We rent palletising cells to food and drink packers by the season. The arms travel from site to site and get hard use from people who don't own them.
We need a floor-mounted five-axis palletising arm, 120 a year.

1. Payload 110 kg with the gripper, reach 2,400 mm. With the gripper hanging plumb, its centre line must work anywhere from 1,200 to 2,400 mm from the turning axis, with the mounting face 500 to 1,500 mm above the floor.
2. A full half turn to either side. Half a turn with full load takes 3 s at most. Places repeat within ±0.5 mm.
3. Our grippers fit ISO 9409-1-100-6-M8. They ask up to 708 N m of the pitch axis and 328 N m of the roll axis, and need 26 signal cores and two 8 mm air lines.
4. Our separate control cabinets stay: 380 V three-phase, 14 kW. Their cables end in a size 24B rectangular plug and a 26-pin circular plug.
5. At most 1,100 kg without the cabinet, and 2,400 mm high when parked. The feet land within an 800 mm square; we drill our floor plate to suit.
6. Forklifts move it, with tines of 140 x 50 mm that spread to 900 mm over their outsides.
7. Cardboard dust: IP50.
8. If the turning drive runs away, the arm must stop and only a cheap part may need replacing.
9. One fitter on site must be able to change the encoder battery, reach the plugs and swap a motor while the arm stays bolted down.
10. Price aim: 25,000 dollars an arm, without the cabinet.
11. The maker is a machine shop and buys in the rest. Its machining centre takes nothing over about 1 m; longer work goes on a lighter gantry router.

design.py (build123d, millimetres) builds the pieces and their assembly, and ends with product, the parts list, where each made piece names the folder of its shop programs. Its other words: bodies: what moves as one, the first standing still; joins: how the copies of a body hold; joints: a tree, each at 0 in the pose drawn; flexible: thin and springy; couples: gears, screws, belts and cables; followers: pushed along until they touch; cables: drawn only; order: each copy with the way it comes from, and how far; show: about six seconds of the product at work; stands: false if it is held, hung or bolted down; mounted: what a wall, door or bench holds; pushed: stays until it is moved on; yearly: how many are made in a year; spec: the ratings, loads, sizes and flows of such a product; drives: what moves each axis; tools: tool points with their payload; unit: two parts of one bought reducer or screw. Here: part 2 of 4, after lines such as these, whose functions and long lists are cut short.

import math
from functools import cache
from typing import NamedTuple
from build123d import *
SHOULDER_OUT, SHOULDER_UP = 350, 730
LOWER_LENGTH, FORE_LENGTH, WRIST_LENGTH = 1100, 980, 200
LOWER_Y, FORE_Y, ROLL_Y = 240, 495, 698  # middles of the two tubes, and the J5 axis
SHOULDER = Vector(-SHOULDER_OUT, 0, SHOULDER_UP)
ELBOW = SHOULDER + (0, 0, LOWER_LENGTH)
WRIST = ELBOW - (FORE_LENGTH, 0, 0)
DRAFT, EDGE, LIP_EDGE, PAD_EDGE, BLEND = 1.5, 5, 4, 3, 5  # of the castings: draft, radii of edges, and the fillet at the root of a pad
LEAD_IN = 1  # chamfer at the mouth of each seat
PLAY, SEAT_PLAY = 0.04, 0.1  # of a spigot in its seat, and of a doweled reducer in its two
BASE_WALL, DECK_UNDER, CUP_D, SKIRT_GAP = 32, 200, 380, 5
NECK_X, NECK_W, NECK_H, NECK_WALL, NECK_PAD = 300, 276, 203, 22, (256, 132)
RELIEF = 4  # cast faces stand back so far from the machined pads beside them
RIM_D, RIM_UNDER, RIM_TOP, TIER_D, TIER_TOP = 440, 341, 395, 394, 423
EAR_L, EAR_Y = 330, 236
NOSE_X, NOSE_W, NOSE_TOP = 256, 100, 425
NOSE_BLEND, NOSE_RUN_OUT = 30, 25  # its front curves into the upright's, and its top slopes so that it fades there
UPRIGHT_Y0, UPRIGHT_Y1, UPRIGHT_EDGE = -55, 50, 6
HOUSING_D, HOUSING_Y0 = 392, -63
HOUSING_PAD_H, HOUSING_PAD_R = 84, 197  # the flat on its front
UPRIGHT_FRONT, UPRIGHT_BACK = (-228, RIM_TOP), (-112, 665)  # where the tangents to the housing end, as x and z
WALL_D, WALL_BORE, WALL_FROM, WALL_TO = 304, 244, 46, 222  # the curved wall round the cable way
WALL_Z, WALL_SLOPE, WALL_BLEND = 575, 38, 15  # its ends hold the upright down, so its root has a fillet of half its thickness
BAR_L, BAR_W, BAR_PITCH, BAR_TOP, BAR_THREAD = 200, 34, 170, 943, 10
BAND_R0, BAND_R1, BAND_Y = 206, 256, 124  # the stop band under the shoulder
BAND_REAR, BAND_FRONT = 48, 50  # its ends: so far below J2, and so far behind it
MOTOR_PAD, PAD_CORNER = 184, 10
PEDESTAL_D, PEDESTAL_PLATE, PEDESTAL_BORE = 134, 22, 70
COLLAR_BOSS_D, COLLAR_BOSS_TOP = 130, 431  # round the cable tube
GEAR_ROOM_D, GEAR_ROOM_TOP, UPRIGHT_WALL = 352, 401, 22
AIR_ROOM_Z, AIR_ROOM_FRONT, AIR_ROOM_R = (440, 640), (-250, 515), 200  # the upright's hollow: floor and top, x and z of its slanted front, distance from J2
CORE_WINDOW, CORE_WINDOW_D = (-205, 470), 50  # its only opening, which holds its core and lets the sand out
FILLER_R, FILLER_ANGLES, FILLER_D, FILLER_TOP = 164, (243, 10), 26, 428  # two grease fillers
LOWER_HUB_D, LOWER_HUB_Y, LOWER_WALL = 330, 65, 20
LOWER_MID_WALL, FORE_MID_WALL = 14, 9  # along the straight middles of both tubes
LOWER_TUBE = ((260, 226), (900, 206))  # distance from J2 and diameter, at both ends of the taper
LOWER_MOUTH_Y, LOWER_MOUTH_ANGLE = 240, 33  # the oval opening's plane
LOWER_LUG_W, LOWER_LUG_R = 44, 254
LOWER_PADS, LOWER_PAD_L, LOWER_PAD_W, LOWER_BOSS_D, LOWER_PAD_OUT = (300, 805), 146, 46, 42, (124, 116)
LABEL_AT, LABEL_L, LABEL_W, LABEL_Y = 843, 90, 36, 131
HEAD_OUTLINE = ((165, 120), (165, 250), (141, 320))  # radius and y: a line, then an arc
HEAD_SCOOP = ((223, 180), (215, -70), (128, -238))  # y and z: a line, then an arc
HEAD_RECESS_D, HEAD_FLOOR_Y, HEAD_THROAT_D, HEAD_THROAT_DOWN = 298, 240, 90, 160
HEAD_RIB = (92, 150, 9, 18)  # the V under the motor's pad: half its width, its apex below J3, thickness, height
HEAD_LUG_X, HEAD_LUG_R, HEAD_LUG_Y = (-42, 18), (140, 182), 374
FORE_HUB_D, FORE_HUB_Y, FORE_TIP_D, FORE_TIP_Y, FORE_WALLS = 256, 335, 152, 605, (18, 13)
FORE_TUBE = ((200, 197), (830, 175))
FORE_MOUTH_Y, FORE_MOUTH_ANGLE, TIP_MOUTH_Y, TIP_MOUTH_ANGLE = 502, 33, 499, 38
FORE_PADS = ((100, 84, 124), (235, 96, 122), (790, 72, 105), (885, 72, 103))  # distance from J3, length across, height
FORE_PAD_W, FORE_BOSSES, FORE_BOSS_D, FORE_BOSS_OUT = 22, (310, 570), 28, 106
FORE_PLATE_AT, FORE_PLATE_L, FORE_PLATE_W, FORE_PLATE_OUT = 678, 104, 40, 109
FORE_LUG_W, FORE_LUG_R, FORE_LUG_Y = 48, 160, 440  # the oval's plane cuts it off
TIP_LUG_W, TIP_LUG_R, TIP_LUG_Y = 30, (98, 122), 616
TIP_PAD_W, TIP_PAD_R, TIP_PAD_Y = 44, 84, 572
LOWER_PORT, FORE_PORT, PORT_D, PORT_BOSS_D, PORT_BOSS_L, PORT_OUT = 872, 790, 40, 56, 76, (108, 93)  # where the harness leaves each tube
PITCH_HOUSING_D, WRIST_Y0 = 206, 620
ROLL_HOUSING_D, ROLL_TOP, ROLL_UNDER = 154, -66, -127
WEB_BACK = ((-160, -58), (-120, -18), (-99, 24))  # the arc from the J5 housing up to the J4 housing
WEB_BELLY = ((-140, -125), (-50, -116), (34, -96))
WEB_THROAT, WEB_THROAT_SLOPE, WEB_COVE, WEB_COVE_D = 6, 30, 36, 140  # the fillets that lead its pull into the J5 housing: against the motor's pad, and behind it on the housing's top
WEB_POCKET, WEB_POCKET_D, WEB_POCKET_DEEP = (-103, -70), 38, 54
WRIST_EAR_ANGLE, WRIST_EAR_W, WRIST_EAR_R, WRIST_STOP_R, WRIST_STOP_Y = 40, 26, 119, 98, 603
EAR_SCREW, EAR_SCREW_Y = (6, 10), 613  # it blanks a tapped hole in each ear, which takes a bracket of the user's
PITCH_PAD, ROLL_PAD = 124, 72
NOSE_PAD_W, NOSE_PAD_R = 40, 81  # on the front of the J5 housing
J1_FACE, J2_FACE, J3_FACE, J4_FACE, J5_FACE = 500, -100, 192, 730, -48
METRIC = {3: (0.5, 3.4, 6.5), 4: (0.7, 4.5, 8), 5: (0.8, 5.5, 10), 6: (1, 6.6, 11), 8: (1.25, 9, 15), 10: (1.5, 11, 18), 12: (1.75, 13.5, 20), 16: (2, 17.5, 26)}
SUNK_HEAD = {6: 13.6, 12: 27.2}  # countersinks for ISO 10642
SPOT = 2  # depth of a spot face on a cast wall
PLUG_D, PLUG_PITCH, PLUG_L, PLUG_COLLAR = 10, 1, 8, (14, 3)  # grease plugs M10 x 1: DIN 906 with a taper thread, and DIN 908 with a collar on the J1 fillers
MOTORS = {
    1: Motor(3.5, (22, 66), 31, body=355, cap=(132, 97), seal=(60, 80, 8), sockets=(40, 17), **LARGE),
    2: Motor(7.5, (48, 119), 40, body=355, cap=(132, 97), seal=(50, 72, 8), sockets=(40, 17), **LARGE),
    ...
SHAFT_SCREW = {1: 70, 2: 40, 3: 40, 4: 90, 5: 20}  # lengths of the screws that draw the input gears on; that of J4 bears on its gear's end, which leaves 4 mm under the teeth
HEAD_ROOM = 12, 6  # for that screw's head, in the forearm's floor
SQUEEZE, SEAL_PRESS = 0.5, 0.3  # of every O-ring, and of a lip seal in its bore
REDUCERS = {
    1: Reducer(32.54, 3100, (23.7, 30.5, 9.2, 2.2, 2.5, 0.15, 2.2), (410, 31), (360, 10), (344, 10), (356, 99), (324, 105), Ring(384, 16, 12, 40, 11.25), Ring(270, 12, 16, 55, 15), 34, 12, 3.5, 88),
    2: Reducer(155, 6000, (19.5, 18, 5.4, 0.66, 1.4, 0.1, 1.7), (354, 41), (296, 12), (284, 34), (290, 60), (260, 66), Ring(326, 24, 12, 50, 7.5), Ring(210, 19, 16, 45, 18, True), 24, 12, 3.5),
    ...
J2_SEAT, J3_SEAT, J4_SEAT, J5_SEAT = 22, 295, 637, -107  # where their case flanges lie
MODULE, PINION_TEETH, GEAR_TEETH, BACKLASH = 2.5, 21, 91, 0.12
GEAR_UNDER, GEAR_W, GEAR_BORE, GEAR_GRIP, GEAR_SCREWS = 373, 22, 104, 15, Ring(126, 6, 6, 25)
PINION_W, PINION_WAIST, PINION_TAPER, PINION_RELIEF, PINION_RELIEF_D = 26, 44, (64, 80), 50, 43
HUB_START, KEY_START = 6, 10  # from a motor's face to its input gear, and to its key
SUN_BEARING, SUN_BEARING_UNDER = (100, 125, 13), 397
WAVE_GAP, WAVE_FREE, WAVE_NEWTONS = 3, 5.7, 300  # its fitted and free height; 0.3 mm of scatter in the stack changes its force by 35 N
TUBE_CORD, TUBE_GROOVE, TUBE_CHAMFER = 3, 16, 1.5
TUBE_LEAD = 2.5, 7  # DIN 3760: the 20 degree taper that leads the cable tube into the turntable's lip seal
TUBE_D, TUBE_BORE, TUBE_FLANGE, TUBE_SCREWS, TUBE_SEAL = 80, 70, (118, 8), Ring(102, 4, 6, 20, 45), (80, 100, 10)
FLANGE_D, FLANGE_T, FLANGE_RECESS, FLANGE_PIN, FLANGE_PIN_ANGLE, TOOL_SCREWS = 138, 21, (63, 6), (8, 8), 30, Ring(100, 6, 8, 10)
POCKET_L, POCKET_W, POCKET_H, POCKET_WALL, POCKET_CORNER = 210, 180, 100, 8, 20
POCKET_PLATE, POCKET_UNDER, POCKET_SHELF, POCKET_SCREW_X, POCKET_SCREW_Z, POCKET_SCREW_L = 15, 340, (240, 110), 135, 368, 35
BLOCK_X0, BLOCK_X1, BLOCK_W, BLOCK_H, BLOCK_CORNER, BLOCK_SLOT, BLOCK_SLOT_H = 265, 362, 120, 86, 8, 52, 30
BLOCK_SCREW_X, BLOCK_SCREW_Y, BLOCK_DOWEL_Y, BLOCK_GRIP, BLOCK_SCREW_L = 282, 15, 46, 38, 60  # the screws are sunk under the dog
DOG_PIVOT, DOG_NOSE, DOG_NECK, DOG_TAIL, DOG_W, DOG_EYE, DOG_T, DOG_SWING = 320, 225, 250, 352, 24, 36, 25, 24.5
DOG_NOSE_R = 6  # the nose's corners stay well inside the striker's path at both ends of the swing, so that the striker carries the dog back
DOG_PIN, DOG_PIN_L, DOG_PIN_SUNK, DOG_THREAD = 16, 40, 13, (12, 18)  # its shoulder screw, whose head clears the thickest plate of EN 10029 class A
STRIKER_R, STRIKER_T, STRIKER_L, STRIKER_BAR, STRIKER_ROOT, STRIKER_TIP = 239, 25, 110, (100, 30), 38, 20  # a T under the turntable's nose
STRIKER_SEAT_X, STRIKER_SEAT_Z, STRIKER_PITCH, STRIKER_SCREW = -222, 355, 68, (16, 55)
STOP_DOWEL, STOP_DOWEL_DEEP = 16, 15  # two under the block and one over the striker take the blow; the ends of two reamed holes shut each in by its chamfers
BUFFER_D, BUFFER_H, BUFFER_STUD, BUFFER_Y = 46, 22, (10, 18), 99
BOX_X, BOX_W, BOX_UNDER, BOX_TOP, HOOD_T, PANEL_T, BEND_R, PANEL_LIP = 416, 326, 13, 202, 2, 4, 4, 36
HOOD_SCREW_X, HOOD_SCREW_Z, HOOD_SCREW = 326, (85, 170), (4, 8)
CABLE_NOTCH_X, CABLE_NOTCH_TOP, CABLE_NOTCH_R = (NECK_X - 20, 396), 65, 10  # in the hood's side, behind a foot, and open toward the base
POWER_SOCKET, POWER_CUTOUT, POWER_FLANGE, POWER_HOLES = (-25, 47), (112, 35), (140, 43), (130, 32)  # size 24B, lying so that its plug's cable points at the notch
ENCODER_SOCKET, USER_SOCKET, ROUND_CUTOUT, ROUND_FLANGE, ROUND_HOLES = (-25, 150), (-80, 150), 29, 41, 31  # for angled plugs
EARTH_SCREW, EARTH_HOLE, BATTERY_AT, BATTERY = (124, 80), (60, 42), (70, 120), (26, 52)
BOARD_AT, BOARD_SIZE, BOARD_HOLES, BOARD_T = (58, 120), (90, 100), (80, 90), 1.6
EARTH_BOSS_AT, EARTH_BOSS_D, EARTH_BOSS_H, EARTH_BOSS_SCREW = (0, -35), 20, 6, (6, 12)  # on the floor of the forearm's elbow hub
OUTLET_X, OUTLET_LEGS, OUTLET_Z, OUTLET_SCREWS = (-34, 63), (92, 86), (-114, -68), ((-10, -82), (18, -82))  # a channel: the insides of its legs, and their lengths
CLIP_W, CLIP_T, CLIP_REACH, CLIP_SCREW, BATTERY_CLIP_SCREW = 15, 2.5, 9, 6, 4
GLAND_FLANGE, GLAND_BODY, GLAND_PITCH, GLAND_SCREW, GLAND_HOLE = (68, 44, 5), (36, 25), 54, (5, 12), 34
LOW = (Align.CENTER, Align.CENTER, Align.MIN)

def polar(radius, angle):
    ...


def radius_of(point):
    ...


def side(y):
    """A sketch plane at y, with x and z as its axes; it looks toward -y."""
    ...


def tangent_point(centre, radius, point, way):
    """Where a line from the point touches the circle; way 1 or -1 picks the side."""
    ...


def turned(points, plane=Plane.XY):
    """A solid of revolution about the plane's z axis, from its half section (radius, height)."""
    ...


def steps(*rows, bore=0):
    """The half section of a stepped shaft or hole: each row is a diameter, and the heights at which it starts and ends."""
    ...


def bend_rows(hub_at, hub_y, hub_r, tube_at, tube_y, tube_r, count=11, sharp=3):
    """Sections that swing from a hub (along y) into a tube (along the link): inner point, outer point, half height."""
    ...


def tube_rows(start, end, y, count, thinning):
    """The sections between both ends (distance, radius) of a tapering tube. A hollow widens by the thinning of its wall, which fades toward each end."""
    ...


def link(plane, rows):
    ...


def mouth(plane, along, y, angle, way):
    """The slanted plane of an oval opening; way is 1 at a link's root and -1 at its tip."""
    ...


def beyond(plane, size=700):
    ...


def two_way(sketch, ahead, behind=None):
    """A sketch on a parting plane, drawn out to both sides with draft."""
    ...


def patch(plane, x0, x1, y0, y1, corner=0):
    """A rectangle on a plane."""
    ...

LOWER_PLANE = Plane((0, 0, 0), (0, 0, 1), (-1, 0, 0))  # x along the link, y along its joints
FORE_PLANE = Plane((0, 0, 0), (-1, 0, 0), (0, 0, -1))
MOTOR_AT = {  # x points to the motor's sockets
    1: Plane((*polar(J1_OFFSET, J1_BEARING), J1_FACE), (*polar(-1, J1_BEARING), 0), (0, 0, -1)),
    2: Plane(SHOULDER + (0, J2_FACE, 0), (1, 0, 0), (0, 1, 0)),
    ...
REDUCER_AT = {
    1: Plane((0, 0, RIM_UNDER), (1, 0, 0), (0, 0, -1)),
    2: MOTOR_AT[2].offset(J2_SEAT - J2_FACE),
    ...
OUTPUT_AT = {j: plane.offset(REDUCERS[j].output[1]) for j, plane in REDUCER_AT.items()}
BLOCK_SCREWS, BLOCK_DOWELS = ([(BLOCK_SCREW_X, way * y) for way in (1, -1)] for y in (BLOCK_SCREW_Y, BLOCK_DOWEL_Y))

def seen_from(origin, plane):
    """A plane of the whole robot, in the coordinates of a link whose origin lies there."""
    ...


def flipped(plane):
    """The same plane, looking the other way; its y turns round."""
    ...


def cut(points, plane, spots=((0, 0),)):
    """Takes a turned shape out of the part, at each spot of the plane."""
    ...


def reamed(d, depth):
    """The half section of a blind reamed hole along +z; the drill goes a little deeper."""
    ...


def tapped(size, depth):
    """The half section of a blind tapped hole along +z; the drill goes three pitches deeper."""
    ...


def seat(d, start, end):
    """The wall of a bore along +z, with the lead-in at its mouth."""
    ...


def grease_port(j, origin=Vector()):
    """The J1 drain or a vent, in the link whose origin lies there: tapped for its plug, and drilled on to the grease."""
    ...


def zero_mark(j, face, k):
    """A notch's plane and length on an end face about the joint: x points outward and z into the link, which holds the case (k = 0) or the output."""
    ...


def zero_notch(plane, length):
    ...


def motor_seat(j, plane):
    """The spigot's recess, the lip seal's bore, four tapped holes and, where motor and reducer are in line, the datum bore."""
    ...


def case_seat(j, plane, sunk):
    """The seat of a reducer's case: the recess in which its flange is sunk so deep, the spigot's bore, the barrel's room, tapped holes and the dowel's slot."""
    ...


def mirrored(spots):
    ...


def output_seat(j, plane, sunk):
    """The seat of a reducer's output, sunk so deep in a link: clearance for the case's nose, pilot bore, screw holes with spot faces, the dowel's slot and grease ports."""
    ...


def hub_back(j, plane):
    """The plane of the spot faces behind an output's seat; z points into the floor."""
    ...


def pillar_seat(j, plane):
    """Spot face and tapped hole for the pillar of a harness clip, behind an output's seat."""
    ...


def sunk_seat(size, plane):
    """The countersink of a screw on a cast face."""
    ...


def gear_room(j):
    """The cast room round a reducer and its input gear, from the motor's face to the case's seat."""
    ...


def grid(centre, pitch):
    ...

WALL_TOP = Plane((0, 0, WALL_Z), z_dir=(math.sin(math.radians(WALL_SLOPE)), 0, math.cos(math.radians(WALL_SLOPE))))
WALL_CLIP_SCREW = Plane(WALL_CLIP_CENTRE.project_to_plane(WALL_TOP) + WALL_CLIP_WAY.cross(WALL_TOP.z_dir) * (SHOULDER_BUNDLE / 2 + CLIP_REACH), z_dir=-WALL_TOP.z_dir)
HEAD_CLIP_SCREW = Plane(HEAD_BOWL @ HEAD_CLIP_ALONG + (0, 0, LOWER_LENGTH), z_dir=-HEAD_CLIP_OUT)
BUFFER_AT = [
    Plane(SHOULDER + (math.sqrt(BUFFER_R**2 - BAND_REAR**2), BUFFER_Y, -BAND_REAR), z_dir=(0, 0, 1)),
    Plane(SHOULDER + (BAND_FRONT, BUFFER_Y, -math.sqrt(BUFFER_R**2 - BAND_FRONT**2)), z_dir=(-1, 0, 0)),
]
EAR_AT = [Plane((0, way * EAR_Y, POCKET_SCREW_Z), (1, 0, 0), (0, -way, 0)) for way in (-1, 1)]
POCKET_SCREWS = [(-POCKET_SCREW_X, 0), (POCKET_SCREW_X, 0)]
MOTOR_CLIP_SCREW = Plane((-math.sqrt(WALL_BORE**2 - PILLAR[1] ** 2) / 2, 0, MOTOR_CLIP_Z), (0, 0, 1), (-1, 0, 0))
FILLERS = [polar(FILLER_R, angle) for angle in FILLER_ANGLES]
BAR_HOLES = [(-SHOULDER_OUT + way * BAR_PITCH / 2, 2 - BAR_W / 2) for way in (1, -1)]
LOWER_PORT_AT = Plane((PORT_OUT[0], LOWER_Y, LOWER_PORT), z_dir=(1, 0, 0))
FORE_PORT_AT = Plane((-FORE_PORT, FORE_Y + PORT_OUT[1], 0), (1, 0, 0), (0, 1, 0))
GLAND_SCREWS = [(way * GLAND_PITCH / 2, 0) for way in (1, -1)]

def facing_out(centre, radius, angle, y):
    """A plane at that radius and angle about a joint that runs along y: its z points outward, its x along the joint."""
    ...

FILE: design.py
# ---- Turntable


@cache
def turntable_body():
    """Disc with two ears and a nose, upright with the shoulder housing, curved wall, stop band and the J1 motor's pedestal."""
    centre, radius, under = (-SHOULDER_OUT, SHOULDER_UP), HOUSING_D / 2, RIM_UNDER + RELIEF
    with BuildPart() as disc:
        with BuildSketch(Plane.XY.offset(under)) as outline:
            Circle(RIM_D / 2)
            Rectangle(EAR_L, 2 * EAR_Y + 20)
            fillet([v for v in outline.vertices() if 1 < abs(v.Y) < EAR_Y], 30)
        extrude(amount=RIM_TOP - under)
        fillet([edge for edge in disc.edges().group_by(Axis.Z)[-1] if abs(edge.center().Y) < EAR_Y], EDGE)
        Box(2 * RIM_D, 2 * EAR_Y, 4 * RIM_TOP, mode=Mode.INTERSECT)
        add(turned([(0, RIM_TOP), (TIER_D / 2 + 5, RIM_TOP), (TIER_D / 2, TIER_TOP), (0, TIER_TOP)]))
        fillet([edge for edge in disc.edges().filter_by(GeomType.CIRCLE) if edge.length > math.pi * TIER_D - 1], 6)
        add(turned(steps((REDUCERS[1].flange[0] + 6, RIM_UNDER, under + 1))))
    with BuildPart() as upright:
        with BuildSketch(side(0)) as outline:
            with BuildLine():
                front, back = tangent_point(centre, radius - 1, UPRIGHT_FRONT, -1), tangent_point(centre, radius - 1, UPRIGHT_BACK, 1)
                Polyline(back, UPRIGHT_BACK, (UPRIGHT_BACK[0], RIM_TOP - 20), (UPRIGHT_FRONT[0], RIM_TOP - 20), UPRIGHT_FRONT, front, back)
            make_face()
        extrude(outline.sketch, amount=-UPRIGHT_Y0, dir=(0, -1, 0), taper=DRAFT)
        extrude(outline.sketch, amount=UPRIGHT_Y1 - 2, dir=(0, 1, 0), taper=DRAFT)
        faces = upright.faces().filter_by(Axis.Y).sort_by(Axis.Y)
        fillet([e for face in (faces[0], faces[-1]) for e in face.edges() if e.length > 150], UPRIGHT_EDGE)
    with BuildPart() as nose:
        with BuildSketch(side(0)) as outline:
            knee = (-NOSE_X, UPRIGHT_FRONT[1] + (NOSE_X + UPRIGHT_FRONT[0]) * (front[1] - UPRIGHT_FRONT[1]) / (UPRIGHT_FRONT[0] - front[0]))
            Polygon((80 - NOSE_X, under), (80 - NOSE_X, front[1]), front, knee, (-NOSE_X, under), align=None)
            fillet(outline.vertices().sort_by_distance(Vector(knee))[0], NOSE_BLEND)
        add(two_way(outline.sketch, NOSE_W / 2))
        fillet([e for face in nose.faces().filter_by(Axis.Y) for e in face.edges() if e.center().X < 5 - NOSE_X and e.center().Z < front[1] - 5], UPRIGHT_EDGE)
        split(bisect_by=Plane((-NOSE_X, 0, NOSE_TOP)).rotated((0, NOSE_RUN_OUT, 0)), keep=Keep.BOTTOM)
    with BuildPart() as housing:
        with BuildSketch(side(0)) as outline:
            with Locations(centre):
                Circle(radius)
        extrude(outline.sketch, amount=-HOUSING_Y0, dir=(0, -1, 0), taper=DRAFT)
        extrude(outline.sketch, amount=UPRIGHT_Y1, dir=(0, 1, 0), taper=DRAFT)
        with BuildSketch(side(HOUSING_Y0)):
            with Locations(centre):
                RectangleRounded(MOTOR_PAD + 2, MOTOR_PAD + 2, PAD_CORNER)
        extrude(amount=HOUSING_Y0 - J2_FACE, taper=DRAFT)
        fillet([e for e in housing.edges() if min(abs(e.center().Y - y) for y in (HOUSING_Y0, UPRIGHT_Y1)) < 0.1 and e.bounding_box().size.Y < 0.1], UPRIGHT_EDGE)
    with BuildPart() as flat:
        front = centre[0] - HOUSING_PAD_R
        add(two_way(patch(side(0), front, front + 20, centre[1] - HOUSING_PAD_H / 2, centre[1] + HOUSING_PAD_H / 2, RELIEF + 1), -HOUSING_Y0 - PAD_EDGE, UPRIGHT_Y1 - PAD_EDGE))
        fillet([edge for face in flat.faces().filter_by(Axis.Y) for edge in face.edges()], PAD_EDGE)
    with BuildPart() as wall:
        with BuildSketch(Plane.XY.offset(RIM_TOP)):
            Circle(WALL_D / 2)
            Polygon((0, 0), *[polar(WALL_D, WALL_FROM + (WALL_TO - WALL_FROM) * k / 4) for k in range(5)], align=None, mode=Mode.INTERSECT)
        extrude(amount=SHOULDER_UP - RIM_TOP)
        split(bisect_by=WALL_TOP, keep=Keep.BOTTOM)
        fillet([edge for edge in wall.edges() if edge.center().Z > RIM_TOP + 1 and radius_of(edge.center()) > WALL_BORE / 2], LIP_EDGE)
    with BuildPart() as pedestal:
        with BuildSketch(MOTOR_AT[1]):
            RectangleRounded(MOTOR_PAD - 4, MOTOR_PAD - 4, PAD_CORNER)
        extrude(amount=PEDESTAL_PLATE)
        with Locations(MOTOR_AT[1]):
            Cylinder(PEDESTAL_D / 2, J1_FACE - RIM_TOP + 10, align=LOW)
        fillet([e for e in pedestal.edges().filter_by(GeomType.CIRCLE) if e.radius > 50 and e.center().Z > TIER_TOP], 8)
    with BuildPart() as bar:
        add(two_way(patch(side(0), centre[0] - BAR_L / 2, centre[0] + BAR_L / 2, BAR_TOP - 60, BAR_TOP), BAR_W - 2, 2))
        fillet([e for e in bar.edges().group_by(Axis.Y)[0] if e.length < BAR_L / 2], BAR_W / 2 - 2)
    with BuildPart() as band:
        with BuildSketch(side(UPRIGHT_Y1 - 30)):
            with Locations(centre):
                Circle(BAND_R1)
                Circle(BAND_R0, mode=Mode.SUBTRACT)
            add(patch(Plane.XY, centre[0] + BAND_FRONT, 0, 0, centre[1] - BAND_REAR), mode=Mode.INTERSECT)
        extrude(amount=UPRIGHT_Y1 - 30 - BAND_Y)
        fillet(band.faces().sort_by(Axis.Y)[-1].edges().filter_by(GeomType.CIRCLE), LIP_EDGE)
    with BuildPart() as table:
        add([upright.part, wall.part, band.part])
        with Locations((0, 0, RIM_TOP - 30)):
            Cylinder(WALL_BORE / 2, SHOULDER_UP, align=LOW, mode=Mode.SUBTRACT)
        add([disc.part, nose.part, housing.part, flat.part, pedestal.part, bar.part])
        roots = [e for e in table.edges().filter_by(Plane.XY) if abs(e.center().Z - TIER_TOP) < 0.1 and radius_of(e.center()) < WALL_D / 2 + 1]
        fillet([e for e in roots if radius_of(e.center() - MOTOR_AT[1].origin) > PEDESTAL_D / 2 + 1], WALL_BLEND)
        add(turned([(0, RIM_TOP), (COLLAR_BOSS_D / 2 + 12, RIM_TOP), (COLLAR_BOSS_D / 2, COLLAR_BOSS_TOP), (0, COLLAR_BOSS_TOP)]))
        with Locations(*[(*spot, GEAR_ROOM_TOP) for spot in FILLERS]):
            Cylinder(FILLER_D / 2, FILLER_TOP - GEAR_ROOM_TOP, align=LOW)
    return table.part


@cache
def air_room():
    """The hollow of the upright, walled off from the J1 gears below and the J2 seat above."""
    (floor, top), rear = AIR_ROOM_Z, -WALL_BORE / 2 - UPRIGHT_WALL - 2
    with BuildPart() as hollow:
        with BuildSketch(side(UPRIGHT_Y0 + UPRIGHT_WALL)) as outline:
            Polygon((rear, floor), (rear, top), (-SHOULDER_OUT, top), (-SHOULDER_OUT, AIR_ROOM_FRONT[1]), (AIR_ROOM_FRONT[0], floor), align=None)
            with Locations((-SHOULDER_OUT, SHOULDER_UP)):
                Circle(AIR_ROOM_R, mode=Mode.SUBTRACT)
            fillet(outline.vertices(), 5)
        extrude(amount=UPRIGHT_Y0 - UPRIGHT_Y1 + 2 * UPRIGHT_WALL + 2)
        fillet(hollow.edges().filter_by(Axis.Y, reverse=True), 3)
        with BuildSketch(side(0)):
            with Locations(CORE_WINDOW):
                Circle(CORE_WINDOW_D / 2)
        extrude(amount=-UPRIGHT_Y1 - 4)
    return hollow.part


@cache
def turntable_room():
    """The room of the J1 gears, and its ways up to the motor and the cable tube."""
    with BuildPart() as room:
        with BuildSketch(Plane.XZ) as section:
            Polygon(*steps((GEAR_ROOM_D, RIM_UNDER - 10, GEAR_ROOM_TOP), (TUBE_D + 8, GEAR_ROOM_TOP, COLLAR_BOSS_TOP + 6)), align=None)
            fillet([v for v in section.vertices() if abs(v.Y - GEAR_ROOM_TOP) < 0.1 and v.X > TUBE_D], 5)
        revolve(axis=Axis.Z)
        add(turned(steps((PEDESTAL_BORE, -6, J1_FACE - RIM_TOP + 5)), MOTOR_AT[1]))
    return room.part


SUN_SEAT = Plane.XY.offset(GEAR_ROOM_TOP)
SUN_BEARING_DEEP = SUN_BEARING_UNDER + SUN_BEARING[2] + WAVE_GAP - GEAR_ROOM_TOP
TUBE_SEAL_DEEP = SUN_BEARING_DEEP + TUBE_SEAL[2] + 2
STRIKER_AT = Plane((-STRIKER_R, 0, STRIKER_SEAT_Z))
STRIKER_SCREWS = [(0, way * STRIKER_PITCH / 2) for way in (1, -1)]
STRIKER_THREAD = STRIKER_SCREW[1] - STRIKER_BAR[1] + 4
TABLE_MARKS = zero_mark(1, REDUCER_AT[1].offset(-RELIEF), 0), zero_mark(2, REDUCER_AT[2].offset(UPRIGHT_Y1 - J2_SEAT), 0)


def make_turntable():
    with BuildPart() as table:
        add(turntable_body())
        add([turntable_room(), air_room(), gear_room(2).moved(MOTOR_AT[2].location)], mode=Mode.SUBTRACT)
        case_seat(1, REDUCER_AT[1], 0)
        case_seat(2, REDUCER_AT[2], UPRIGHT_Y1 - J2_SEAT)
        for j in (1, 2):
            motor_seat(j, MOTOR_AT[j])
        cut([(0, -1), ((SUN_BEARING[1] + PLAY) / 2 + LEAD_IN, -1), *seat(SUN_BEARING[1] + PLAY, 0, SUN_BEARING_DEEP), *seat(TUBE_SEAL[1], SUN_BEARING_DEEP, TUBE_SEAL_DEEP), (0, TUBE_SEAL_DEEP)], SUN_SEAT)
        cut(steps((PLUG_D, GEAR_ROOM_TOP - 8, FILLER_TOP + 1)), Plane.XY, FILLERS)
        extrude(patch(Plane.XY.offset(STRIKER_AT.origin.Z), -NOSE_X - 1, STRIKER_SEAT_X, -NOSE_W, NOSE_W), amount=RIM_UNDER - STRIKER_SEAT_Z, mode=Mode.SUBTRACT)
        cut(tapped(STRIKER_SCREW[0], STRIKER_THREAD), STRIKER_AT, STRIKER_SCREWS)
        cut(reamed(STOP_DOWEL, STOP_DOWEL_DEEP), STRIKER_AT)
        cut(tapped(BAR_THREAD, 18), flipped(Plane.XY.offset(BAR_TOP)), mirrored(BAR_HOLES))
        for plane in (WALL_CLIP_SCREW, MOTOR_CLIP_SCREW):
            cut(tapped(CLIP_SCREW, 14), plane)
        grease_port(2)
        for mark in TABLE_MARKS:
            zero_notch(*mark)
        for plane in BUFFER_AT:
            cut(tapped(BUFFER_STUD[0], BUFFER_STUD[1] + 3), flipped(plane))
        for plane in EAR_AT:
            cut(tapped(12, 24), plane, POCKET_SCREWS)
    return table.part


# ---- Lower arm

LOWER_OUTPUT, HEAD_MOTOR, HEAD_CASE = (seen_from(SHOULDER, plane) for plane in (OUTPUT_AT[2], MOTOR_AT[3], REDUCER_AT[3]))


def lower_tube(wall, start, end):
    """The lower arm's tube, from the shoulder hub at y = start up to the height end."""
    (x0, d0), (x1, d1) = LOWER_TUBE
    r0, r1 = d0 / 2 - wall, (d1 + (d1 - d0) * (end - x1) / (x1 - x0)) / 2 - wall
    middle = tube_rows((x0, r0), (end, r1), LOWER_Y, 11, [max(wall - LOWER_MID_WALL, 0)] * 2)
    return link(LOWER_PLANE, bend_rows(0, start, LOWER_HUB_D / 2 - wall, x0, LOWER_Y, r0) + middle + [(Vector(end, LOWER_Y - r1), Vector(end, LOWER_Y + r1), r1)])


def head_scoop(stock=0):
    """The sweep that opens the lower arm's head toward the J3 motor, and the drop-shaped recess round the motor's pad."""
    top, knee, tip = [(y, z + LOWER_LENGTH) for y, z in HEAD_SCOOP]
    with BuildPart(mode=Mode.PRIVATE) as scoop:
        with BuildSketch(Plane.YZ):
            with BuildLine():
                Polyline(tip, (tip[0] - 20, tip[1]), (tip[0] - 20, top[1]), top, knee)
                TangentArc(knee, tip, tangent=Vector(knee) - Vector(top))
            make_face()
        extrude(amount=HEAD_OUTLINE[0][0] + 10, both=True)
    with BuildPart(mode=Mode.PRIVATE) as recess:
        with BuildSketch(side(HEAD_FLOOR_Y)):
            large, small = HEAD_RECESS_D / 2, HEAD_THROAT_D / 2
            angle = -math.degrees(math.asin((large - small) / HEAD_THROAT_DOWN))
            (x0, z0), (x1, z1), low = polar(large, angle), polar(small, angle), LOWER_LENGTH - HEAD_THROAT_DOWN
            with BuildLine():
                ThreePointArc((x0, LOWER_LENGTH + z0), (0, LOWER_LENGTH + large), (-x0, LOWER_LENGTH + z0))
                Line((-x0, LOWER_LENGTH + z0), (-x1, low + z1))
                ThreePointArc((-x1, low + z1), (0, low - small), (x1, low + z1))
                Line((x1, low + z1), (x0, LOWER_LENGTH + z0))
            make_face()
        extrude(amount=HEAD_FLOOR_Y - tip[0] + 10)
        fillet(recess.faces().sort_by(Axis.Y)[-1].edges(), 5)
        add(scoop.part)
        with BuildSketch(side(HEAD_FLOOR_Y + 5)):
            with Locations((0, LOWER_LENGTH)):
                RectangleRounded(MOTOR_PAD, MOTOR_PAD, PAD_CORNER)
        extrude(amount=HEAD_FLOOR_Y + 5 - J3_FACE + stock, mode=Mode.SUBTRACT)
        with BuildSketch(side(HEAD_FLOOR_Y)) as rib:
            half, apex, thick, high = HEAD_RIB
            root = LOWER_LENGTH - MOTOR_PAD / 2 + 2 * thick
            Polygon((-half, root), (0, LOWER_LENGTH - apex), (half, root), align=None)
            fillet(rib.vertices(), thick + 3)
            offset(amount=-thick, mode=Mode.SUBTRACT)
        extrude(amount=high, mode=Mode.SUBTRACT)
    return recess.part


def pad(sketch, depth):
    """A pad that grows, with draft, from its face down into the link."""
    with BuildPart(mode=Mode.PRIVATE) as block:
        extrude(sketch, amount=-depth, taper=-2 * DRAFT)
        fillet(block.faces().sort_by_distance(sketch.center())[0].edges(), PAD_EDGE)
    return block.part


def boss(plane, size, depth):
    with BuildSketch(plane, mode=Mode.PRIVATE) as face:
        Circle(size / 2)
    return pad(face.sketch, depth)


def blend(part):
    """Adds a pad to the link, with a fillet round its root."""
    add(part)
    fillet(edges(Select.NEW), BLEND)


def lip(plane):
    """The edges of the part's oval opening on this plane."""
    return faces().filter_by(plane).sort_by_distance(plane.origin)[0].edges()


@cache
def lower_arm_body():
    """One flowing tube from the shoulder hub to the bowl-shaped head, with its pads and stop lugs."""
    with BuildPart() as head:
        with BuildSketch():
            with BuildLine():
                low, waist, rim = HEAD_OUTLINE
                Polyline(rim, (0, rim[1]), (0, low[1]), low, waist)
                TangentArc(waist, rim, tangent=(0, 1))
            make_face()
        revolve(axis=Axis.Y)
    with BuildPart() as arm:
        add(lower_tube(0, LOWER_HUB_Y, LOWER_LENGTH - 105))
        add(head.part.moved(Pos(0, 0, LOWER_LENGTH) * Rot(0, -90, 0)))
        fillet([edge for edge in arm.edges(Select.NEW) if edge.bounding_box().size.Y > 10], 12)
        for height, out in zip(LOWER_PADS, LOWER_PAD_OUT):
            with BuildSketch(Plane.YZ.offset(out), mode=Mode.PRIVATE) as face:
                with Locations((LOWER_Y, height)):
                    SlotOverall(LOWER_PAD_L, LOWER_PAD_W)
            blend(pad(face.sketch, 55))
            add(boss(Plane((3 - out, LOWER_Y, height), z_dir=(-1, 0, 0)), LOWER_BOSS_D, 27))
        add(turned([(0, -18), (PORT_BOSS_D / 2 + 2, -18), (PORT_BOSS_D / 2, 0), (0, 0)], LOWER_PORT_AT))
        add(two_way(patch(Plane.YZ, LABEL_Y, LABEL_Y + 25, LABEL_AT - LABEL_W / 2, LABEL_AT + LABEL_W / 2, PAD_EDGE), LABEL_L / 2))
        add(two_way(patch(Plane.YZ, LOWER_HUB_Y + RELIEF, LOWER_HUB_Y + 82, LOWER_HUB_D / 2 - 10, LOWER_LUG_R, 8), LOWER_LUG_W / 2))
        add(two_way(patch(Plane.YZ, HEAD_LUG_Y - 60, HEAD_LUG_Y, LOWER_LENGTH - HEAD_LUG_R[1], LOWER_LENGTH - HEAD_LUG_R[0], 8), HEAD_LUG_X[1], -HEAD_LUG_X[0]))
    return arm.part


@cache
def lower_arm_room():
    """The tube's hollow, open at the oval mouth, at the head's recess and at the harness port."""
    with BuildPart() as room:
        add(lower_tube(LOWER_WALL, LOWER_OUTPUT.origin.Y + REDUCERS[2].floor + SPOT, LOWER_LENGTH - HEAD_THROAT_DOWN + 12))
        add(turned(steps((PORT_D, -40, 10)), LOWER_PORT_AT))
    return room.part


LOWER_MOUTH = mouth(LOWER_PLANE, 0, LOWER_MOUTH_Y, LOWER_MOUTH_ANGLE, 1)
HEAD_SUNK = HEAD_OUTLINE[-1][1] - J3_SEAT
LOWER_MARKS = zero_mark(2, LOWER_OUTPUT.offset(LOWER_HUB_Y + RELIEF - LOWER_OUTPUT.origin.Y), 1), zero_mark(3, HEAD_CASE.offset(HEAD_SUNK), 0)


def lower_arm_casting(stock=0):
    """The body with its rooms and rounded lips; stock stands on the motor's pad."""
    with BuildPart() as arm:
        add(lower_arm_body())
        add(head_scoop(stock), mode=Mode.SUBTRACT)
        boxes = [(face, face.bounding_box()) for face in arm.faces()]
        rim = [e for face, box in boxes if box.max.Y < HEAD_SCOOP[0][0] and box.min.Z > LOWER_PADS[1] and box.size.X > HEAD_RECESS_D - 10 for e in face.edges()]
        fillet([e for e in rim if rim.count(e) == 1], LIP_EDGE)
        add(beyond(LOWER_MOUTH), mode=Mode.SUBTRACT)
        add([lower_arm_room(), gear_room(3).moved(HEAD_MOTOR.location)], mode=Mode.SUBTRACT)
        fillet(lip(LOWER_MOUTH), EDGE)
    return arm.part


def make_lower_arm():
    with BuildPart() as arm:
        add(lower_arm_casting())
        output_seat(2, LOWER_OUTPUT, LOWER_OUTPUT.origin.Y - LOWER_HUB_Y)
        case_seat(3, HEAD_CASE, HEAD_SUNK + RELIEF + 20)
        motor_seat(3, HEAD_MOTOR)
        grease_port(3, SHOULDER)
        for mark in LOWER_MARKS:
            zero_notch(*mark)
        pillar_seat(2, LOWER_OUTPUT)
        cut(tapped(CLIP_SCREW, 14), HEAD_CLIP_SCREW)
    return arm.part


# ---- Forearm

FORE_OUTPUT, TIP_OUTPUT = seen_from(ELBOW, OUTPUT_AT[3]), seen_from(ELBOW, OUTPUT_AT[4])
EARTH_BOSS = Plane(hub_back(3, FORE_OUTPUT).location * Pos(*EARTH_BOSS_AT, -EARTH_BOSS_H))  # its face, which is left bare; z points into the floor


def fore_tube(walls, start, end):
    """The forearm's S-shaped tube, from the elbow hub at y = start to the wrist hub at y = end."""
    (x0, r0), (x1, r1) = [(x, d / 2 - wall) for (x, d), wall in zip(FORE_TUBE, walls)]
    root = bend_rows(0, start, FORE_HUB_D / 2 - walls[0], x0, FORE_Y, r0, 11, 2.5)
    tip = bend_rows(FORE_LENGTH, end, FORE_TIP_D / 2 - walls[1], x1, FORE_Y, r1, 7, 2)
    middle = tube_rows((x0, r0), (x1, r1), FORE_Y, 12, [max(wall - FORE_MID_WALL, 0) for wall in walls])
    return link(FORE_PLANE, root + middle + [(b, a, h) for a, b, h in tip[::-1]])


def gland_seat():
    with BuildSketch(FORE_PORT_AT, mode=Mode.PRIVATE) as face:
        SlotOverall(PORT_BOSS_L, PORT_BOSS_D)
    return face.sketch

@cache
def forearm_body():
    """The tube with its pads and stop lugs."""
    with BuildPart() as arm:
        add(fore_tube((0, 0), FORE_HUB_Y, FORE_TIP_Y))
        for spot, length, out in FORE_PADS:
            with BuildSketch(Plane.XY.offset(out), mode=Mode.PRIVATE) as face:
                with Locations((-spot, FORE_Y)):
                    SlotOverall(length, FORE_PAD_W, rotation=90)
            blend(pad(face.sketch, 42))
        blend(pad(patch(Plane((-FORE_PLATE_AT, FORE_Y, FORE_PLATE_OUT)), -FORE_PLATE_L / 2, FORE_PLATE_L / 2, -FORE_PLATE_W / 2, FORE_PLATE_W / 2, 6), 28))
        add([boss(Plane((-spot, FORE_Y, way * FORE_BOSS_OUT), z_dir=(0, 0, way)), FORE_BOSS_D, 22) for spot in FORE_BOSSES for way in (1, -1)])
        extrude(gland_seat(), amount=-16, taper=-4 * DRAFT)
        add(two_way(patch(Plane.XY, FORE_HUB_D / 2 - 16, FORE_LUG_R, FORE_HUB_Y + RELIEF, FORE_LUG_Y, 8), FORE_LUG_W / 2))
        add(two_way(patch(Plane.XY, TIP_LUG_R[0] - FORE_LENGTH, TIP_LUG_R[1] - FORE_LENGTH, TIP_LUG_Y - 44, TIP_LUG_Y, EDGE), TIP_LUG_W / 2))
        add(two_way(patch(Plane.XY, -FORE_LENGTH - TIP_PAD_R, 20 - FORE_LENGTH - TIP_PAD_R, TIP_PAD_Y, FORE_TIP_Y - RELIEF, PAD_EDGE), TIP_PAD_W / 2))
    return arm.part


@cache
def forearm_room():
    with BuildPart() as room:
        add(fore_tube(FORE_WALLS, FORE_OUTPUT.origin.Y + REDUCERS[3].floor + SPOT, TIP_OUTPUT.origin.Y - REDUCERS[4].floor - SPOT))
        add(turned(steps((PORT_D, -36, 10)), FORE_PORT_AT))
        cut([(0, -SPOT), (EARTH_BOSS_D / 2, -SPOT), (EARTH_BOSS_D / 2 + 2, EARTH_BOSS_H), (0, EARTH_BOSS_H)], EARTH_BOSS)
    return room.part


FORE_MOUTHS = mouth(FORE_PLANE, 0, FORE_MOUTH_Y, FORE_MOUTH_ANGLE, 1), mouth(FORE_PLANE, FORE_LENGTH, TIP_MOUTH_Y, TIP_MOUTH_ANGLE, -1)
FORE_SUNK, TIP_SUNK = FORE_OUTPUT.origin.Y - FORE_HUB_Y, FORE_TIP_Y - TIP_OUTPUT.origin.Y
FORE_MARKS = zero_mark(3, FORE_OUTPUT.offset(RELIEF - FORE_SUNK), 1), zero_mark(4, TIP_OUTPUT.offset(TIP_OUTPUT.origin.Y - TIP_LUG_Y), 1)
GLAND_THREAD, EARTH_THREAD = 20, EARTH_BOSS_SCREW[1] + 1


def forearm_casting():
    with BuildPart() as arm:
        add(forearm_body())
        add([beyond(plane) for plane in FORE_MOUTHS], mode=Mode.SUBTRACT)
        add(forearm_room(), mode=Mode.SUBTRACT)
        for plane in FORE_MOUTHS:
            fillet(lip(plane), LIP_EDGE)
    return arm.part


def make_forearm():
    with BuildPart() as arm:
        add(forearm_casting())
        output_seat(3, FORE_OUTPUT, FORE_SUNK)
        output_seat(4, TIP_OUTPUT, TIP_SUNK)
        cut(steps((HEAD_ROOM[0], -1, HEAD_ROOM[1])), TIP_OUTPUT)
        for mark in FORE_MARKS:
            zero_notch(*mark)
        pillar_seat(3, FORE_OUTPUT)
        cut(steps((METRIC[REDUCERS[3].output_screws.size][2], -SPOT - 1, 0)), EARTH_BOSS)
        cut(tapped(EARTH_BOSS_SCREW[0], EARTH_THREAD), EARTH_BOSS)
        cut(tapped(GLAND_SCREW[0], GLAND_THREAD), flipped(FORE_PORT_AT), GLAND_SCREWS)
    return arm.part


# ---- Wrist

PITCH_MOTOR, PITCH_CASE, ROLL_MOTOR, ROLL_CASE = (seen_from(WRIST, plane) for plane in (MOTOR_AT[4], REDUCER_AT[4], MOTOR_AT[5], REDUCER_AT[5]))
WRIST_EARS = (180 - WRIST_EAR_ANGLE, 180 + WRIST_EAR_ANGLE)
EAR_SCREW_AT = [flipped(facing_out(Vector(), WRIST_EAR_R, angle, EAR_SCREW_Y)) for angle in WRIST_EARS]
WRIST_MARKS = zero_mark(4, PITCH_CASE.offset(J4_SEAT - WRIST_Y0), 0), zero_mark(5, ROLL_CASE.offset(J5_SEAT - ROLL_UNDER), 0)


@cache
def wrist_body():
    """The J4 housing with two stop ears that slope back into it, a web, and the J5 housing ahead of and below it."""
    deep = ROLL_Y - WRIST_Y0
    with BuildPart() as web:
        with BuildSketch(side(ROLL_Y)) as outline:
            with BuildLine():
                Polyline(WEB_BACK[-1], (0, 0), WEB_BELLY[-1])
                ThreePointArc(*WEB_BELLY)
                Polyline(WEB_BELLY[0], (-WRIST_LENGTH, WEB_BELLY[0][1]), (-WRIST_LENGTH, ROLL_TOP - 2), WEB_BACK[0])
                ThreePointArc(*WEB_BACK)
            make_face()
        extrude(amount=deep - 1, taper=DRAFT)
        fillet(web.edges().group_by(Axis.Y)[0].filter_by(GeomType.LINE, reverse=True), LIP_EDGE)
    with BuildPart() as pitch:
        with BuildSketch(side(ROLL_Y)):
            Circle(PITCH_HOUSING_D / 2)
        extrude(amount=deep, taper=DRAFT)
        fillet(pitch.edges().filter_by(GeomType.CIRCLE).sort_by(Axis.Y)[0], 3)
        with BuildSketch(side(ROLL_Y)):
            RectangleRounded(PITCH_PAD + 2, PITCH_PAD + 2, PAD_CORNER)
        extrude(amount=J4_FACE - ROLL_Y, dir=(0, 1, 0), taper=DRAFT)
    with BuildPart() as roll:
        with Locations((-WRIST_LENGTH, ROLL_Y, ROLL_UNDER)):
            Cylinder(ROLL_HOUSING_D / 2, ROLL_TOP - ROLL_UNDER, align=LOW)
        fillet(roll.edges().sort_by(Axis.Z)[-1], EDGE)
        with BuildSketch(Plane.XY.offset(ROLL_TOP - 1)):
            with Locations((-WRIST_LENGTH, ROLL_Y)):
                RectangleRounded(ROLL_PAD, ROLL_PAD, 6)
        extrude(amount=J5_FACE - ROLL_TOP + 1)
        add(two_way(patch(side(ROLL_Y), -WRIST_LENGTH - NOSE_PAD_R, 20 - WRIST_LENGTH - NOSE_PAD_R, ROLL_UNDER + RELIEF, ROLL_TOP - EDGE - 1, PAD_EDGE), NOSE_PAD_W / 2))
    with BuildPart() as root:
        half = ROLL_PAD / 2
        wall, foot, sunk = half - WRIST_LENGTH, WEB_BACK[0][1] - 1, ROLL_TOP - 2
        with BuildSketch(side(ROLL_Y)) as throat:
            run, rise = polar(half, WEB_THROAT_SLOPE)
            Polygon((wall - half, sunk), (wall + run, sunk), (wall + run, foot + rise), (wall, foot), (wall, J5_FACE), (wall - WEB_THROAT, J5_FACE), align=None)
            fillet(throat.vertices().sort_by_distance(Vector(wall, foot))[0], WEB_THROAT)
        extrude(amount=half + 2 * WEB_THROAT, both=True)
        extrude(outline.sketch, amount=WEB_COVE + 2, dir=(0, 1, 0))
        with BuildSketch(Plane.YZ) as section:
            toe = (ROLL_Y - half - 2 * WEB_THROAT, ROLL_TOP - 1)
            Polygon(toe, (ROLL_Y + WEB_COVE + 1, toe[1]), (ROLL_Y + WEB_COVE + 1, ROLL_TOP), (ROLL_Y, ROLL_TOP), (ROLL_Y, toe[1] + ROLL_Y - toe[0]), align=None)
            fillet(section.vertices().sort_by_distance(Vector(ROLL_Y, ROLL_TOP))[0], WEB_COVE)
        extrude(section.sketch, amount=WRIST_LENGTH, dir=(-1, 0, 0), mode=Mode.INTERSECT)
        with Locations((-WRIST_LENGTH, ROLL_Y, ROLL_UNDER)):
            Cylinder(WEB_COVE_D / 2, -ROLL_UNDER, align=LOW, mode=Mode.INTERSECT)
    with BuildPart() as ears:
        with BuildSketch(side(WRIST_STOP_Y), mode=Mode.PRIVATE) as face:
            with Locations(*[Rot(0, 0, angle) * Pos((WRIST_STOP_R + WRIST_EAR_R) / 2, 0) for angle in WRIST_EARS]):
                RectangleRounded(WRIST_EAR_R - WRIST_STOP_R, WRIST_EAR_W, 7)
        extrude(face.sketch, amount=ROLL_Y - WRIST_STOP_Y, dir=(0, 1, 0), taper=-DRAFT)
        slope = [(PITCH_HOUSING_D / 2 - 1, 0), (WRIST_EAR_R + 5, deep), (WRIST_EAR_R + 5, ROLL_Y - WRIST_STOP_Y)]
        add(turned([(0, 0), *slope, (0, slope[-1][1])], side(ROLL_Y)), mode=Mode.INTERSECT)
    with BuildPart() as wrist:
        add([web.part, pitch.part, roll.part, root.part, ears.part])
    return wrist.part


def web_pocket():
    """Cored out of the back of the web"""
    r = WEB_POCKET_D / 2
    return turned([(0, -10), (r, -10), (r - 2, WEB_POCKET_DEEP - 5), (r - 7, WEB_POCKET_DEEP), (0, WEB_POCKET_DEEP)], side(ROLL_Y)).moved(Pos(WEB_POCKET[0], 0, WEB_POCKET[1]))


def make_wrist():
    with BuildPart() as wrist:
        add(wrist_body())
        add([web_pocket(), gear_room(4).moved(PITCH_MOTOR.location), gear_room(5).moved(ROLL_MOTOR.location)], mode=Mode.SUBTRACT)
        case_seat(4, PITCH_CASE, J4_SEAT - WRIST_STOP_Y)
        case_seat(5, ROLL_CASE, J5_SEAT - ROLL_UNDER)
        motor_seat(4, PITCH_MOTOR)
        motor_seat(5, ROLL_MOTOR)
        for j, mark in zip((4, 5), WRIST_MARKS):
            grease_port(j, WRIST)
            zero_notch(*mark)
        for plane in EAR_SCREW_AT:
            cut(tapped(EAR_SCREW[0], EAR_SCREW[1] + 2), plane)
            sunk_seat(EAR_SCREW[0], plane)
        cut(tapped(6, 13), side(ROLL_Y), OUTLET_SCREWS)
    return wrist.part


# ---- Smaller made pieces

FLANGE_SUNK = 4
FLANGE_FACE = FLANGE_T - FLANGE_SUNK
FLANGE_MARK = zero_mark(5, Plane.XY.offset(-FLANGE_SUNK), 1)


def make_tool_flange():
    """z = 0 lies on the J5 output; the tool's face looks along +z."""
    with BuildPart() as flange:
        with BuildSketch(Plane.XZ) as section:
            Polygon(*steps((FLANGE_D, -FLANGE_SUNK, FLANGE_FACE)), align=None)
            chamfer(section.vertices().group_by(Axis.X)[-1], LEAD_IN)
        revolve(axis=Axis.Z)
        output_seat(5, Plane.XY, FLANGE_SUNK)
        zero_notch(*FLANGE_MARK)
        face = flipped(Plane.XY.offset(FLANGE_FACE))
        cut([(0, 0), *seat(FLANGE_RECESS[0], 0, FLANGE_RECESS[1]), (0, FLANGE_RECESS[1])], face)  # ISO 9409-1: 63 H7
        cut(tapped(TOOL_SCREWS.size, TOOL_SCREWS.length), face, TOOL_SCREWS.spots)
        cut(reamed(*FLANGE_PIN), face, [polar(TOOL_SCREWS.circle / 2, FLANGE_PIN_ANGLE)])
    return flange.part


def teeth(count):
    """The outline of an involute spur gear of 20 degrees; one tooth points along x."""
    pitch = MODULE * count / 2
    base, root, tip = pitch * math.cos(math.radians(20)), pitch - 1.25 * MODULE, pitch + MODULE
    involute = lambda r: math.sqrt(max((r / base) ** 2 - 1, 0)) - math.acos(min(base / r, 1))
    half = lambda r: math.degrees((math.pi * MODULE - 2 * BACKLASH) / 4 / pitch + involute(pitch) - involute(r))
    edges = []
    for angle in (360 * k / count for k in range(count)):
        for way in (-1, 1):
            edges.append(Edge.make_three_point_arc(*[polar(r, angle + way * half(r)) for r in (max(base, root), pitch, tip)]))
            if base > root:
                edges.append(Edge.make_line(polar(root, angle + way * half(root)), polar(base, angle + way * half(base))))
        edges.append(Edge.make_line(polar(tip, angle - half(tip)), polar(tip, angle + half(tip))))
        edges.append(Edge.make_line(polar(root, angle + half(root)), polar(root, angle + 360 / count - half(root))))
    return Face(Wire.combine(edges)[0])


def make_centre_gear():
    with BuildPart() as gear:
        extrude(teeth(GEAR_TEETH), amount=GEAR_W, dir=(0, 0, 1))
        cut([(0, 0), *seat(GEAR_BORE + PLAY, 0, GEAR_W), (0, GEAR_W)], Plane.XY)
        cut(steps((METRIC[GEAR_SCREWS.size][1], -1, GEAR_GRIP), (METRIC[GEAR_SCREWS.size][2], GEAR_GRIP, GEAR_W + 1)), Plane.XY, GEAR_SCREWS.spots)
    return gear.part


def hub_bore(motor, screw_head, end):
    """The half section of an input gear's bore: the motor's shaft, the axial screw, and the way for its head."""
    d, length, size = motor.shaft
    return [(0, HUB_START), *seat(d + PLAY / 2, HUB_START, length), (METRIC[size][1] / 2, length), (METRIC[size][1] / 2, screw_head), (METRIC[size][2] / 2, screw_head), (METRIC[size][2] / 2, end + 1), (0, end + 1)]


def hub_keyway(motor, end):
    width, _, _, _, deep = motor.key
    return Solid.make_box(motor.shaft[0] / 2 + deep, width + PLAY, end - HUB_START, Plane((0, -(width + PLAY) / 2, HUB_START)))


PINION_END = J1_FACE - GEAR_UNDER + (PINION_W - GEAR_W) / 2


def shaft_screw_head(j):
    """From a motor's face to the seat of the screw in its shaft, which reaches two diameters in, less its washer."""
    _, length, size = MOTORS[j].shaft
    return length + SHAFT_SCREW[j] - 2 * size


def make_pinion():
    """z = 0 is the J1 motor's face. The hub runs in the lip seal and is keyed to the shaft."""
    m = MOTORS[1]
    with BuildPart() as pinion:
        hub = m.seal[0] / 2
        add(turned([(0, HUB_START), (hub - LEAD_IN, HUB_START), (hub, HUB_START + LEAD_IN), (hub, PINION_TAPER[0]), (PINION_WAIST / 2, PINION_TAPER[1]), (PINION_WAIST / 2, PINION_END - PINION_W), (0, PINION_END - PINION_W)]))
        extrude(teeth(PINION_TEETH).moved(Pos(0, 0, PINION_END - PINION_W)), amount=PINION_W, dir=(0, 0, 1))
        cut(hub_bore(m, shaft_screw_head(1), PINION_END), Plane.XY)
        cut(steps((PINION_RELIEF_D, PINION_RELIEF, m.shaft[1])), Plane.XY)  # room for the broach's chips
        add(hub_keyway(m, PINION_RELIEF + 1), mode=Mode.SUBTRACT)
    return pinion.part


TUBE_L = COLLAR_BOSS_TOP - DECK_UNDER - SPOT + 2


def make_cable_tube():
    """Its flange lies under the base's deck at z = 0; the turntable's lip seal runs on its top."""
    with BuildPart() as tube:
        with BuildSketch(Plane.XZ) as section:
            groove = (TUBE_D - 2 * (TUBE_CORD - SQUEEZE), TUBE_GROOVE - 2, TUBE_GROOVE + 2)
            Polygon(*steps((TUBE_FLANGE[0], -TUBE_FLANGE[1], 0), (TUBE_D, 0, groove[1]), groove, (TUBE_D, groove[2], TUBE_L), bore=TUBE_BORE), align=None)
            bottom, *_, top = section.vertices().group_by(Axis.Y)
            chamfer([*bottom, top.sort_by(Axis.X)[0]], TUBE_CHAMFER)
            track, (less, lead) = TUBE_D / 2, TUBE_LEAD
            Polygon((track - less, TUBE_L), (track, TUBE_L - lead), (track, TUBE_L), align=None, mode=Mode.SUBTRACT)
        revolve(axis=Axis.Z)
        cut(steps((METRIC[TUBE_SCREWS.size][1], -TUBE_FLANGE[1] - 1, 1)), Plane.XY, TUBE_SCREWS.spots)
    return tube.part


def make_pocket_tube():
    with BuildPart() as tube:
        with BuildSketch(Plane.YZ):
            RectangleRounded(POCKET_W, POCKET_H, POCKET_CORNER)
            RectangleRounded(POCKET_W - 2 * POCKET_WALL, POCKET_H - 2 * POCKET_WALL, POCKET_CORNER - POCKET_WALL, mode=Mode.SUBTRACT)
        extrude(amount=POCKET_L / 2, both=True)
    return tube.part


def make_pocket_plate():
    """Lies against the turntable's ear at z = 0."""
    with BuildPart() as plate:
        with BuildSketch():
            RectangleRounded(EAR_L, 2 * (POCKET_SCREW_Z - POCKET_UNDER), 3)
        extrude(amount=POCKET_PLATE)
        with Locations(*[(*spot, POCKET_PLATE) for spot in POCKET_SCREWS]):
            CounterSinkHole(METRIC[12][1] / 2, SUNK_HEAD[12] / 2, counter_sink_angle=90)
    return plate.part


def make_pocket_shelf():
    with BuildPart() as shelf:
        with BuildSketch():
            RectangleRounded(*POCKET_SHELF, 3)
        extrude(amount=POCKET_PLATE)
    return shelf.part


SLOT_FLOOR = BLOCK_H - BLOCK_SLOT_H
DOG_PIN_SEAT = flipped(Plane.XY.offset(SLOT_FLOOR - DOG_PIN_SUNK))
STOP_DOWEL_HOLE = STOP_DOWEL + PLAY / 2, STOP_DOWEL_DEEP


def from_pivot(spots):
    return [(x - DOG_PIVOT, y) for x, y in spots]


def slot_flare(way):
    """Two points on the line of the dog's flank at the end of its swing: beside the pivot, and ahead of the block."""
    return [tuple(Vector(x, way * DOG_W / 2).rotate(Axis.Z, -way * DOG_SWING))[:2] for x in (0, DOG_NOSE - DOG_PIVOT)]


def make_stop_block():
    """Stands on z = 0 with the dog's pivot at the origin. The slot's flared walls limit the dog's swing, and back it up to its head."""
    with BuildPart() as block:
        with BuildSketch():
            with Locations(((BLOCK_X0 + BLOCK_X1) / 2 - DOG_PIVOT, 0)):
                RectangleRounded(BLOCK_X1 - BLOCK_X0, BLOCK_W, BLOCK_CORNER)
        extrude(amount=BLOCK_H)
        with BuildSketch(Plane.XY.offset(SLOT_FLOOR)):
            Rectangle(2 * BLOCK_W, BLOCK_SLOT)
            Polygon(*slot_flare(1), *slot_flare(-1)[::-1], align=None)
        extrude(amount=BLOCK_H, mode=Mode.SUBTRACT)
        cut(steps((METRIC[16][1], -1, BLOCK_GRIP), (METRIC[16][2], BLOCK_GRIP, SLOT_FLOOR + 1)), Plane.XY, from_pivot(BLOCK_SCREWS))
        cut(reamed(*STOP_DOWEL_HOLE), Plane.XY, from_pivot(BLOCK_DOWELS))
        cut(steps((DOG_PIN, -DOG_PIN_SUNK - 1, 0)), DOG_PIN_SEAT)
        cut(tapped(DOG_THREAD[0], DOG_THREAD[1] + 3), DOG_PIN_SEAT)
    return block.part


def dog_outline():
    """Its head flares by the angle of its swing, so that the striker meets it squarely."""
    head = DOG_W / 2 + (DOG_NECK - DOG_NOSE) * math.tan(math.radians(DOG_SWING))
    half = from_pivot([(DOG_TAIL, DOG_W / 2), (DOG_NECK, DOG_W / 2), (DOG_NOSE, head)])
    with BuildSketch(mode=Mode.PRIVATE) as outline:
        Polygon(*half, *mirrored(half[::-1]), align=None)
        fillet(outline.vertices().sort_by(Axis.X)[2:], 3)
        fillet(outline.vertices().group_by(Axis.X)[0], DOG_NOSE_R)
        Circle(DOG_EYE / 2)
        fillet([v for v in outline.vertices() if abs(radius_of(v) - DOG_EYE / 2) < 0.1 and abs(v.Y) > 1], 8)
    return outline.sketch


def make_stop_dog():
    """The striker swings it to one side or the other, so that J1 reaches a full half turn both ways."""
    with BuildPart() as dog:
        extrude(dog_outline(), amount=DOG_T)
        Hole(DOG_PIN / 2)
    return dog.part


STRIKER_TOP = Plane((0, 0, STRIKER_T / 2), (0, 0, 1), (0, -1, 0))


def striker_outline(stock=0):
    bar, thick = STRIKER_BAR
    half = [(bar / 2, stock), (bar / 2, -thick), (STRIKER_ROOT / 2, -thick), (STRIKER_TIP / 2, -STRIKER_L)]
    with BuildSketch(mode=Mode.PRIVATE) as outline:
        Polygon(*[(-x, y) for x, y in half], *half[::-1], align=None)
        fillet([v for v in outline.vertices() if v.Y < -1], 3)
    return outline.sketch


def make_striker():
    """Its bar lies under the turntable's nose at y = 0, and the dog meets its stem 41 mm below the root.

    J1's peak torque gives 32 kN there, which is 220 MPa of the steel's 345. In a runaway the soft stem yields at about 95 kN, and takes the
    4 kJ of the loaded, stretched arm at full speed by bending 55 degrees, while J1 turns on by 14. It is then replaced.
    """
    with BuildPart() as striker:
        extrude(striker_outline(), amount=STRIKER_T)
        cut(steps((METRIC[STRIKER_SCREW[0]][1], -1, STRIKER_BAR[1] + 1)), STRIKER_TOP, STRIKER_SCREWS)
        cut(reamed(*STOP_DOWEL_HOLE), STRIKER_TOP)
    return striker.part


def bend_radius(thickness):
    return max(BEND_R, thickness)


def folded(plane, points, thickness, length):
    """A bent strip: its left face runs through the points, with a right angle at each, and it is drawn out along the plane's normal."""
    turn = lambda a, b: Vector(b[1] - a[1], a[0] - b[0]).normalized() * thickness
    out = [turn(a, b) for a, b in zip(points, points[1:])]
    outside = [Vector(p) + shift for p, shift in zip(points, [out[0], *(a + b for a, b in zip(out, out[1:])), out[-1]])]
    with BuildPart(mode=Mode.PRIVATE) as strip:
        with BuildSketch(plane) as section:
            Polygon(*outside, *points[::-1], align=None)
            for left, right, before, after in zip(points[1:], outside[1:], out, out[1:]):
                for corner, more in zip((left, right) if before.cross(after).Z > 0 else (right, left), (0, thickness)):
                    fillet(section.vertices().sort_by_distance(Vector(corner))[0], bend_radius(thickness) + more)
        extrude(amount=length)
    return strip.part


HOOD_DEEP, HOOD_IN = BOX_X - HOOD_T - NECK_X - 1, BOX_W / 2 - HOOD_T
HOOD_SIDE_TOP, HOOD_LID_W = BOX_TOP - HOOD_T - BEND_R - 0.5, BOX_W - 2 * (HOOD_T + BEND_R) - 1
PANEL_IN, PANEL_Z = HOOD_IN - PANEL_T - 0.2, (BOX_UNDER, BOX_TOP - 8)


def make_hood():
    """Covers the plugs and the battery. It leaves 110 mm before the panel, of which the power socket and its plug take 105.

    The cabinet's cables leave by a notch that is open toward the base, where the panel's lip closes it. So the hood slides off from under the stop block
    while they stay plugged in. z = 0 is the inside of its back, x runs across, y up.
    """
    with BuildPart() as hood:
        add(folded(Plane.XZ.offset(-HOOD_SIDE_TOP), [(HOOD_IN, -HOOD_DEEP), (HOOD_IN, 0), (-HOOD_IN, 0), (-HOOD_IN, -HOOD_DEEP)], HOOD_T, HOOD_SIDE_TOP - BOX_UNDER))
        add(folded(Plane.YZ.offset(-HOOD_LID_W / 2), [(BOX_TOP - HOOD_T, -HOOD_DEEP), (BOX_TOP - HOOD_T, 0), (BOX_UNDER, 0)], HOOD_T, HOOD_LID_W))
        cut(steps((METRIC[HOOD_SCREW[0]][1], -BOX_W, BOX_W)), Plane.YZ, [(z, HOOD_SCREW_X - BOX_X + HOOD_T) for z in HOOD_SCREW_Z])
        extrude(patch(Plane.YZ, 0, CABLE_NOTCH_TOP, *(x - BOX_X + HOOD_T for x in CABLE_NOTCH_X), CABLE_NOTCH_R), amount=-BOX_W, mode=Mode.SUBTRACT)
    return hood.part


BATTERY_SCREW = (BATTERY_AT[0] - BATTERY[0] / 2 - CLIP_REACH, BATTERY_AT[1])
PANEL_THREADS = {  # size: places
    4: [*grid(POWER_SOCKET, POWER_HOLES), BATTERY_SCREW],
    3: grid(ENCODER_SOCKET, (ROUND_HOLES,) * 2) + grid(USER_SOCKET, (ROUND_HOLES,) * 2) + grid(BOARD_AT, BOARD_HOLES),
}
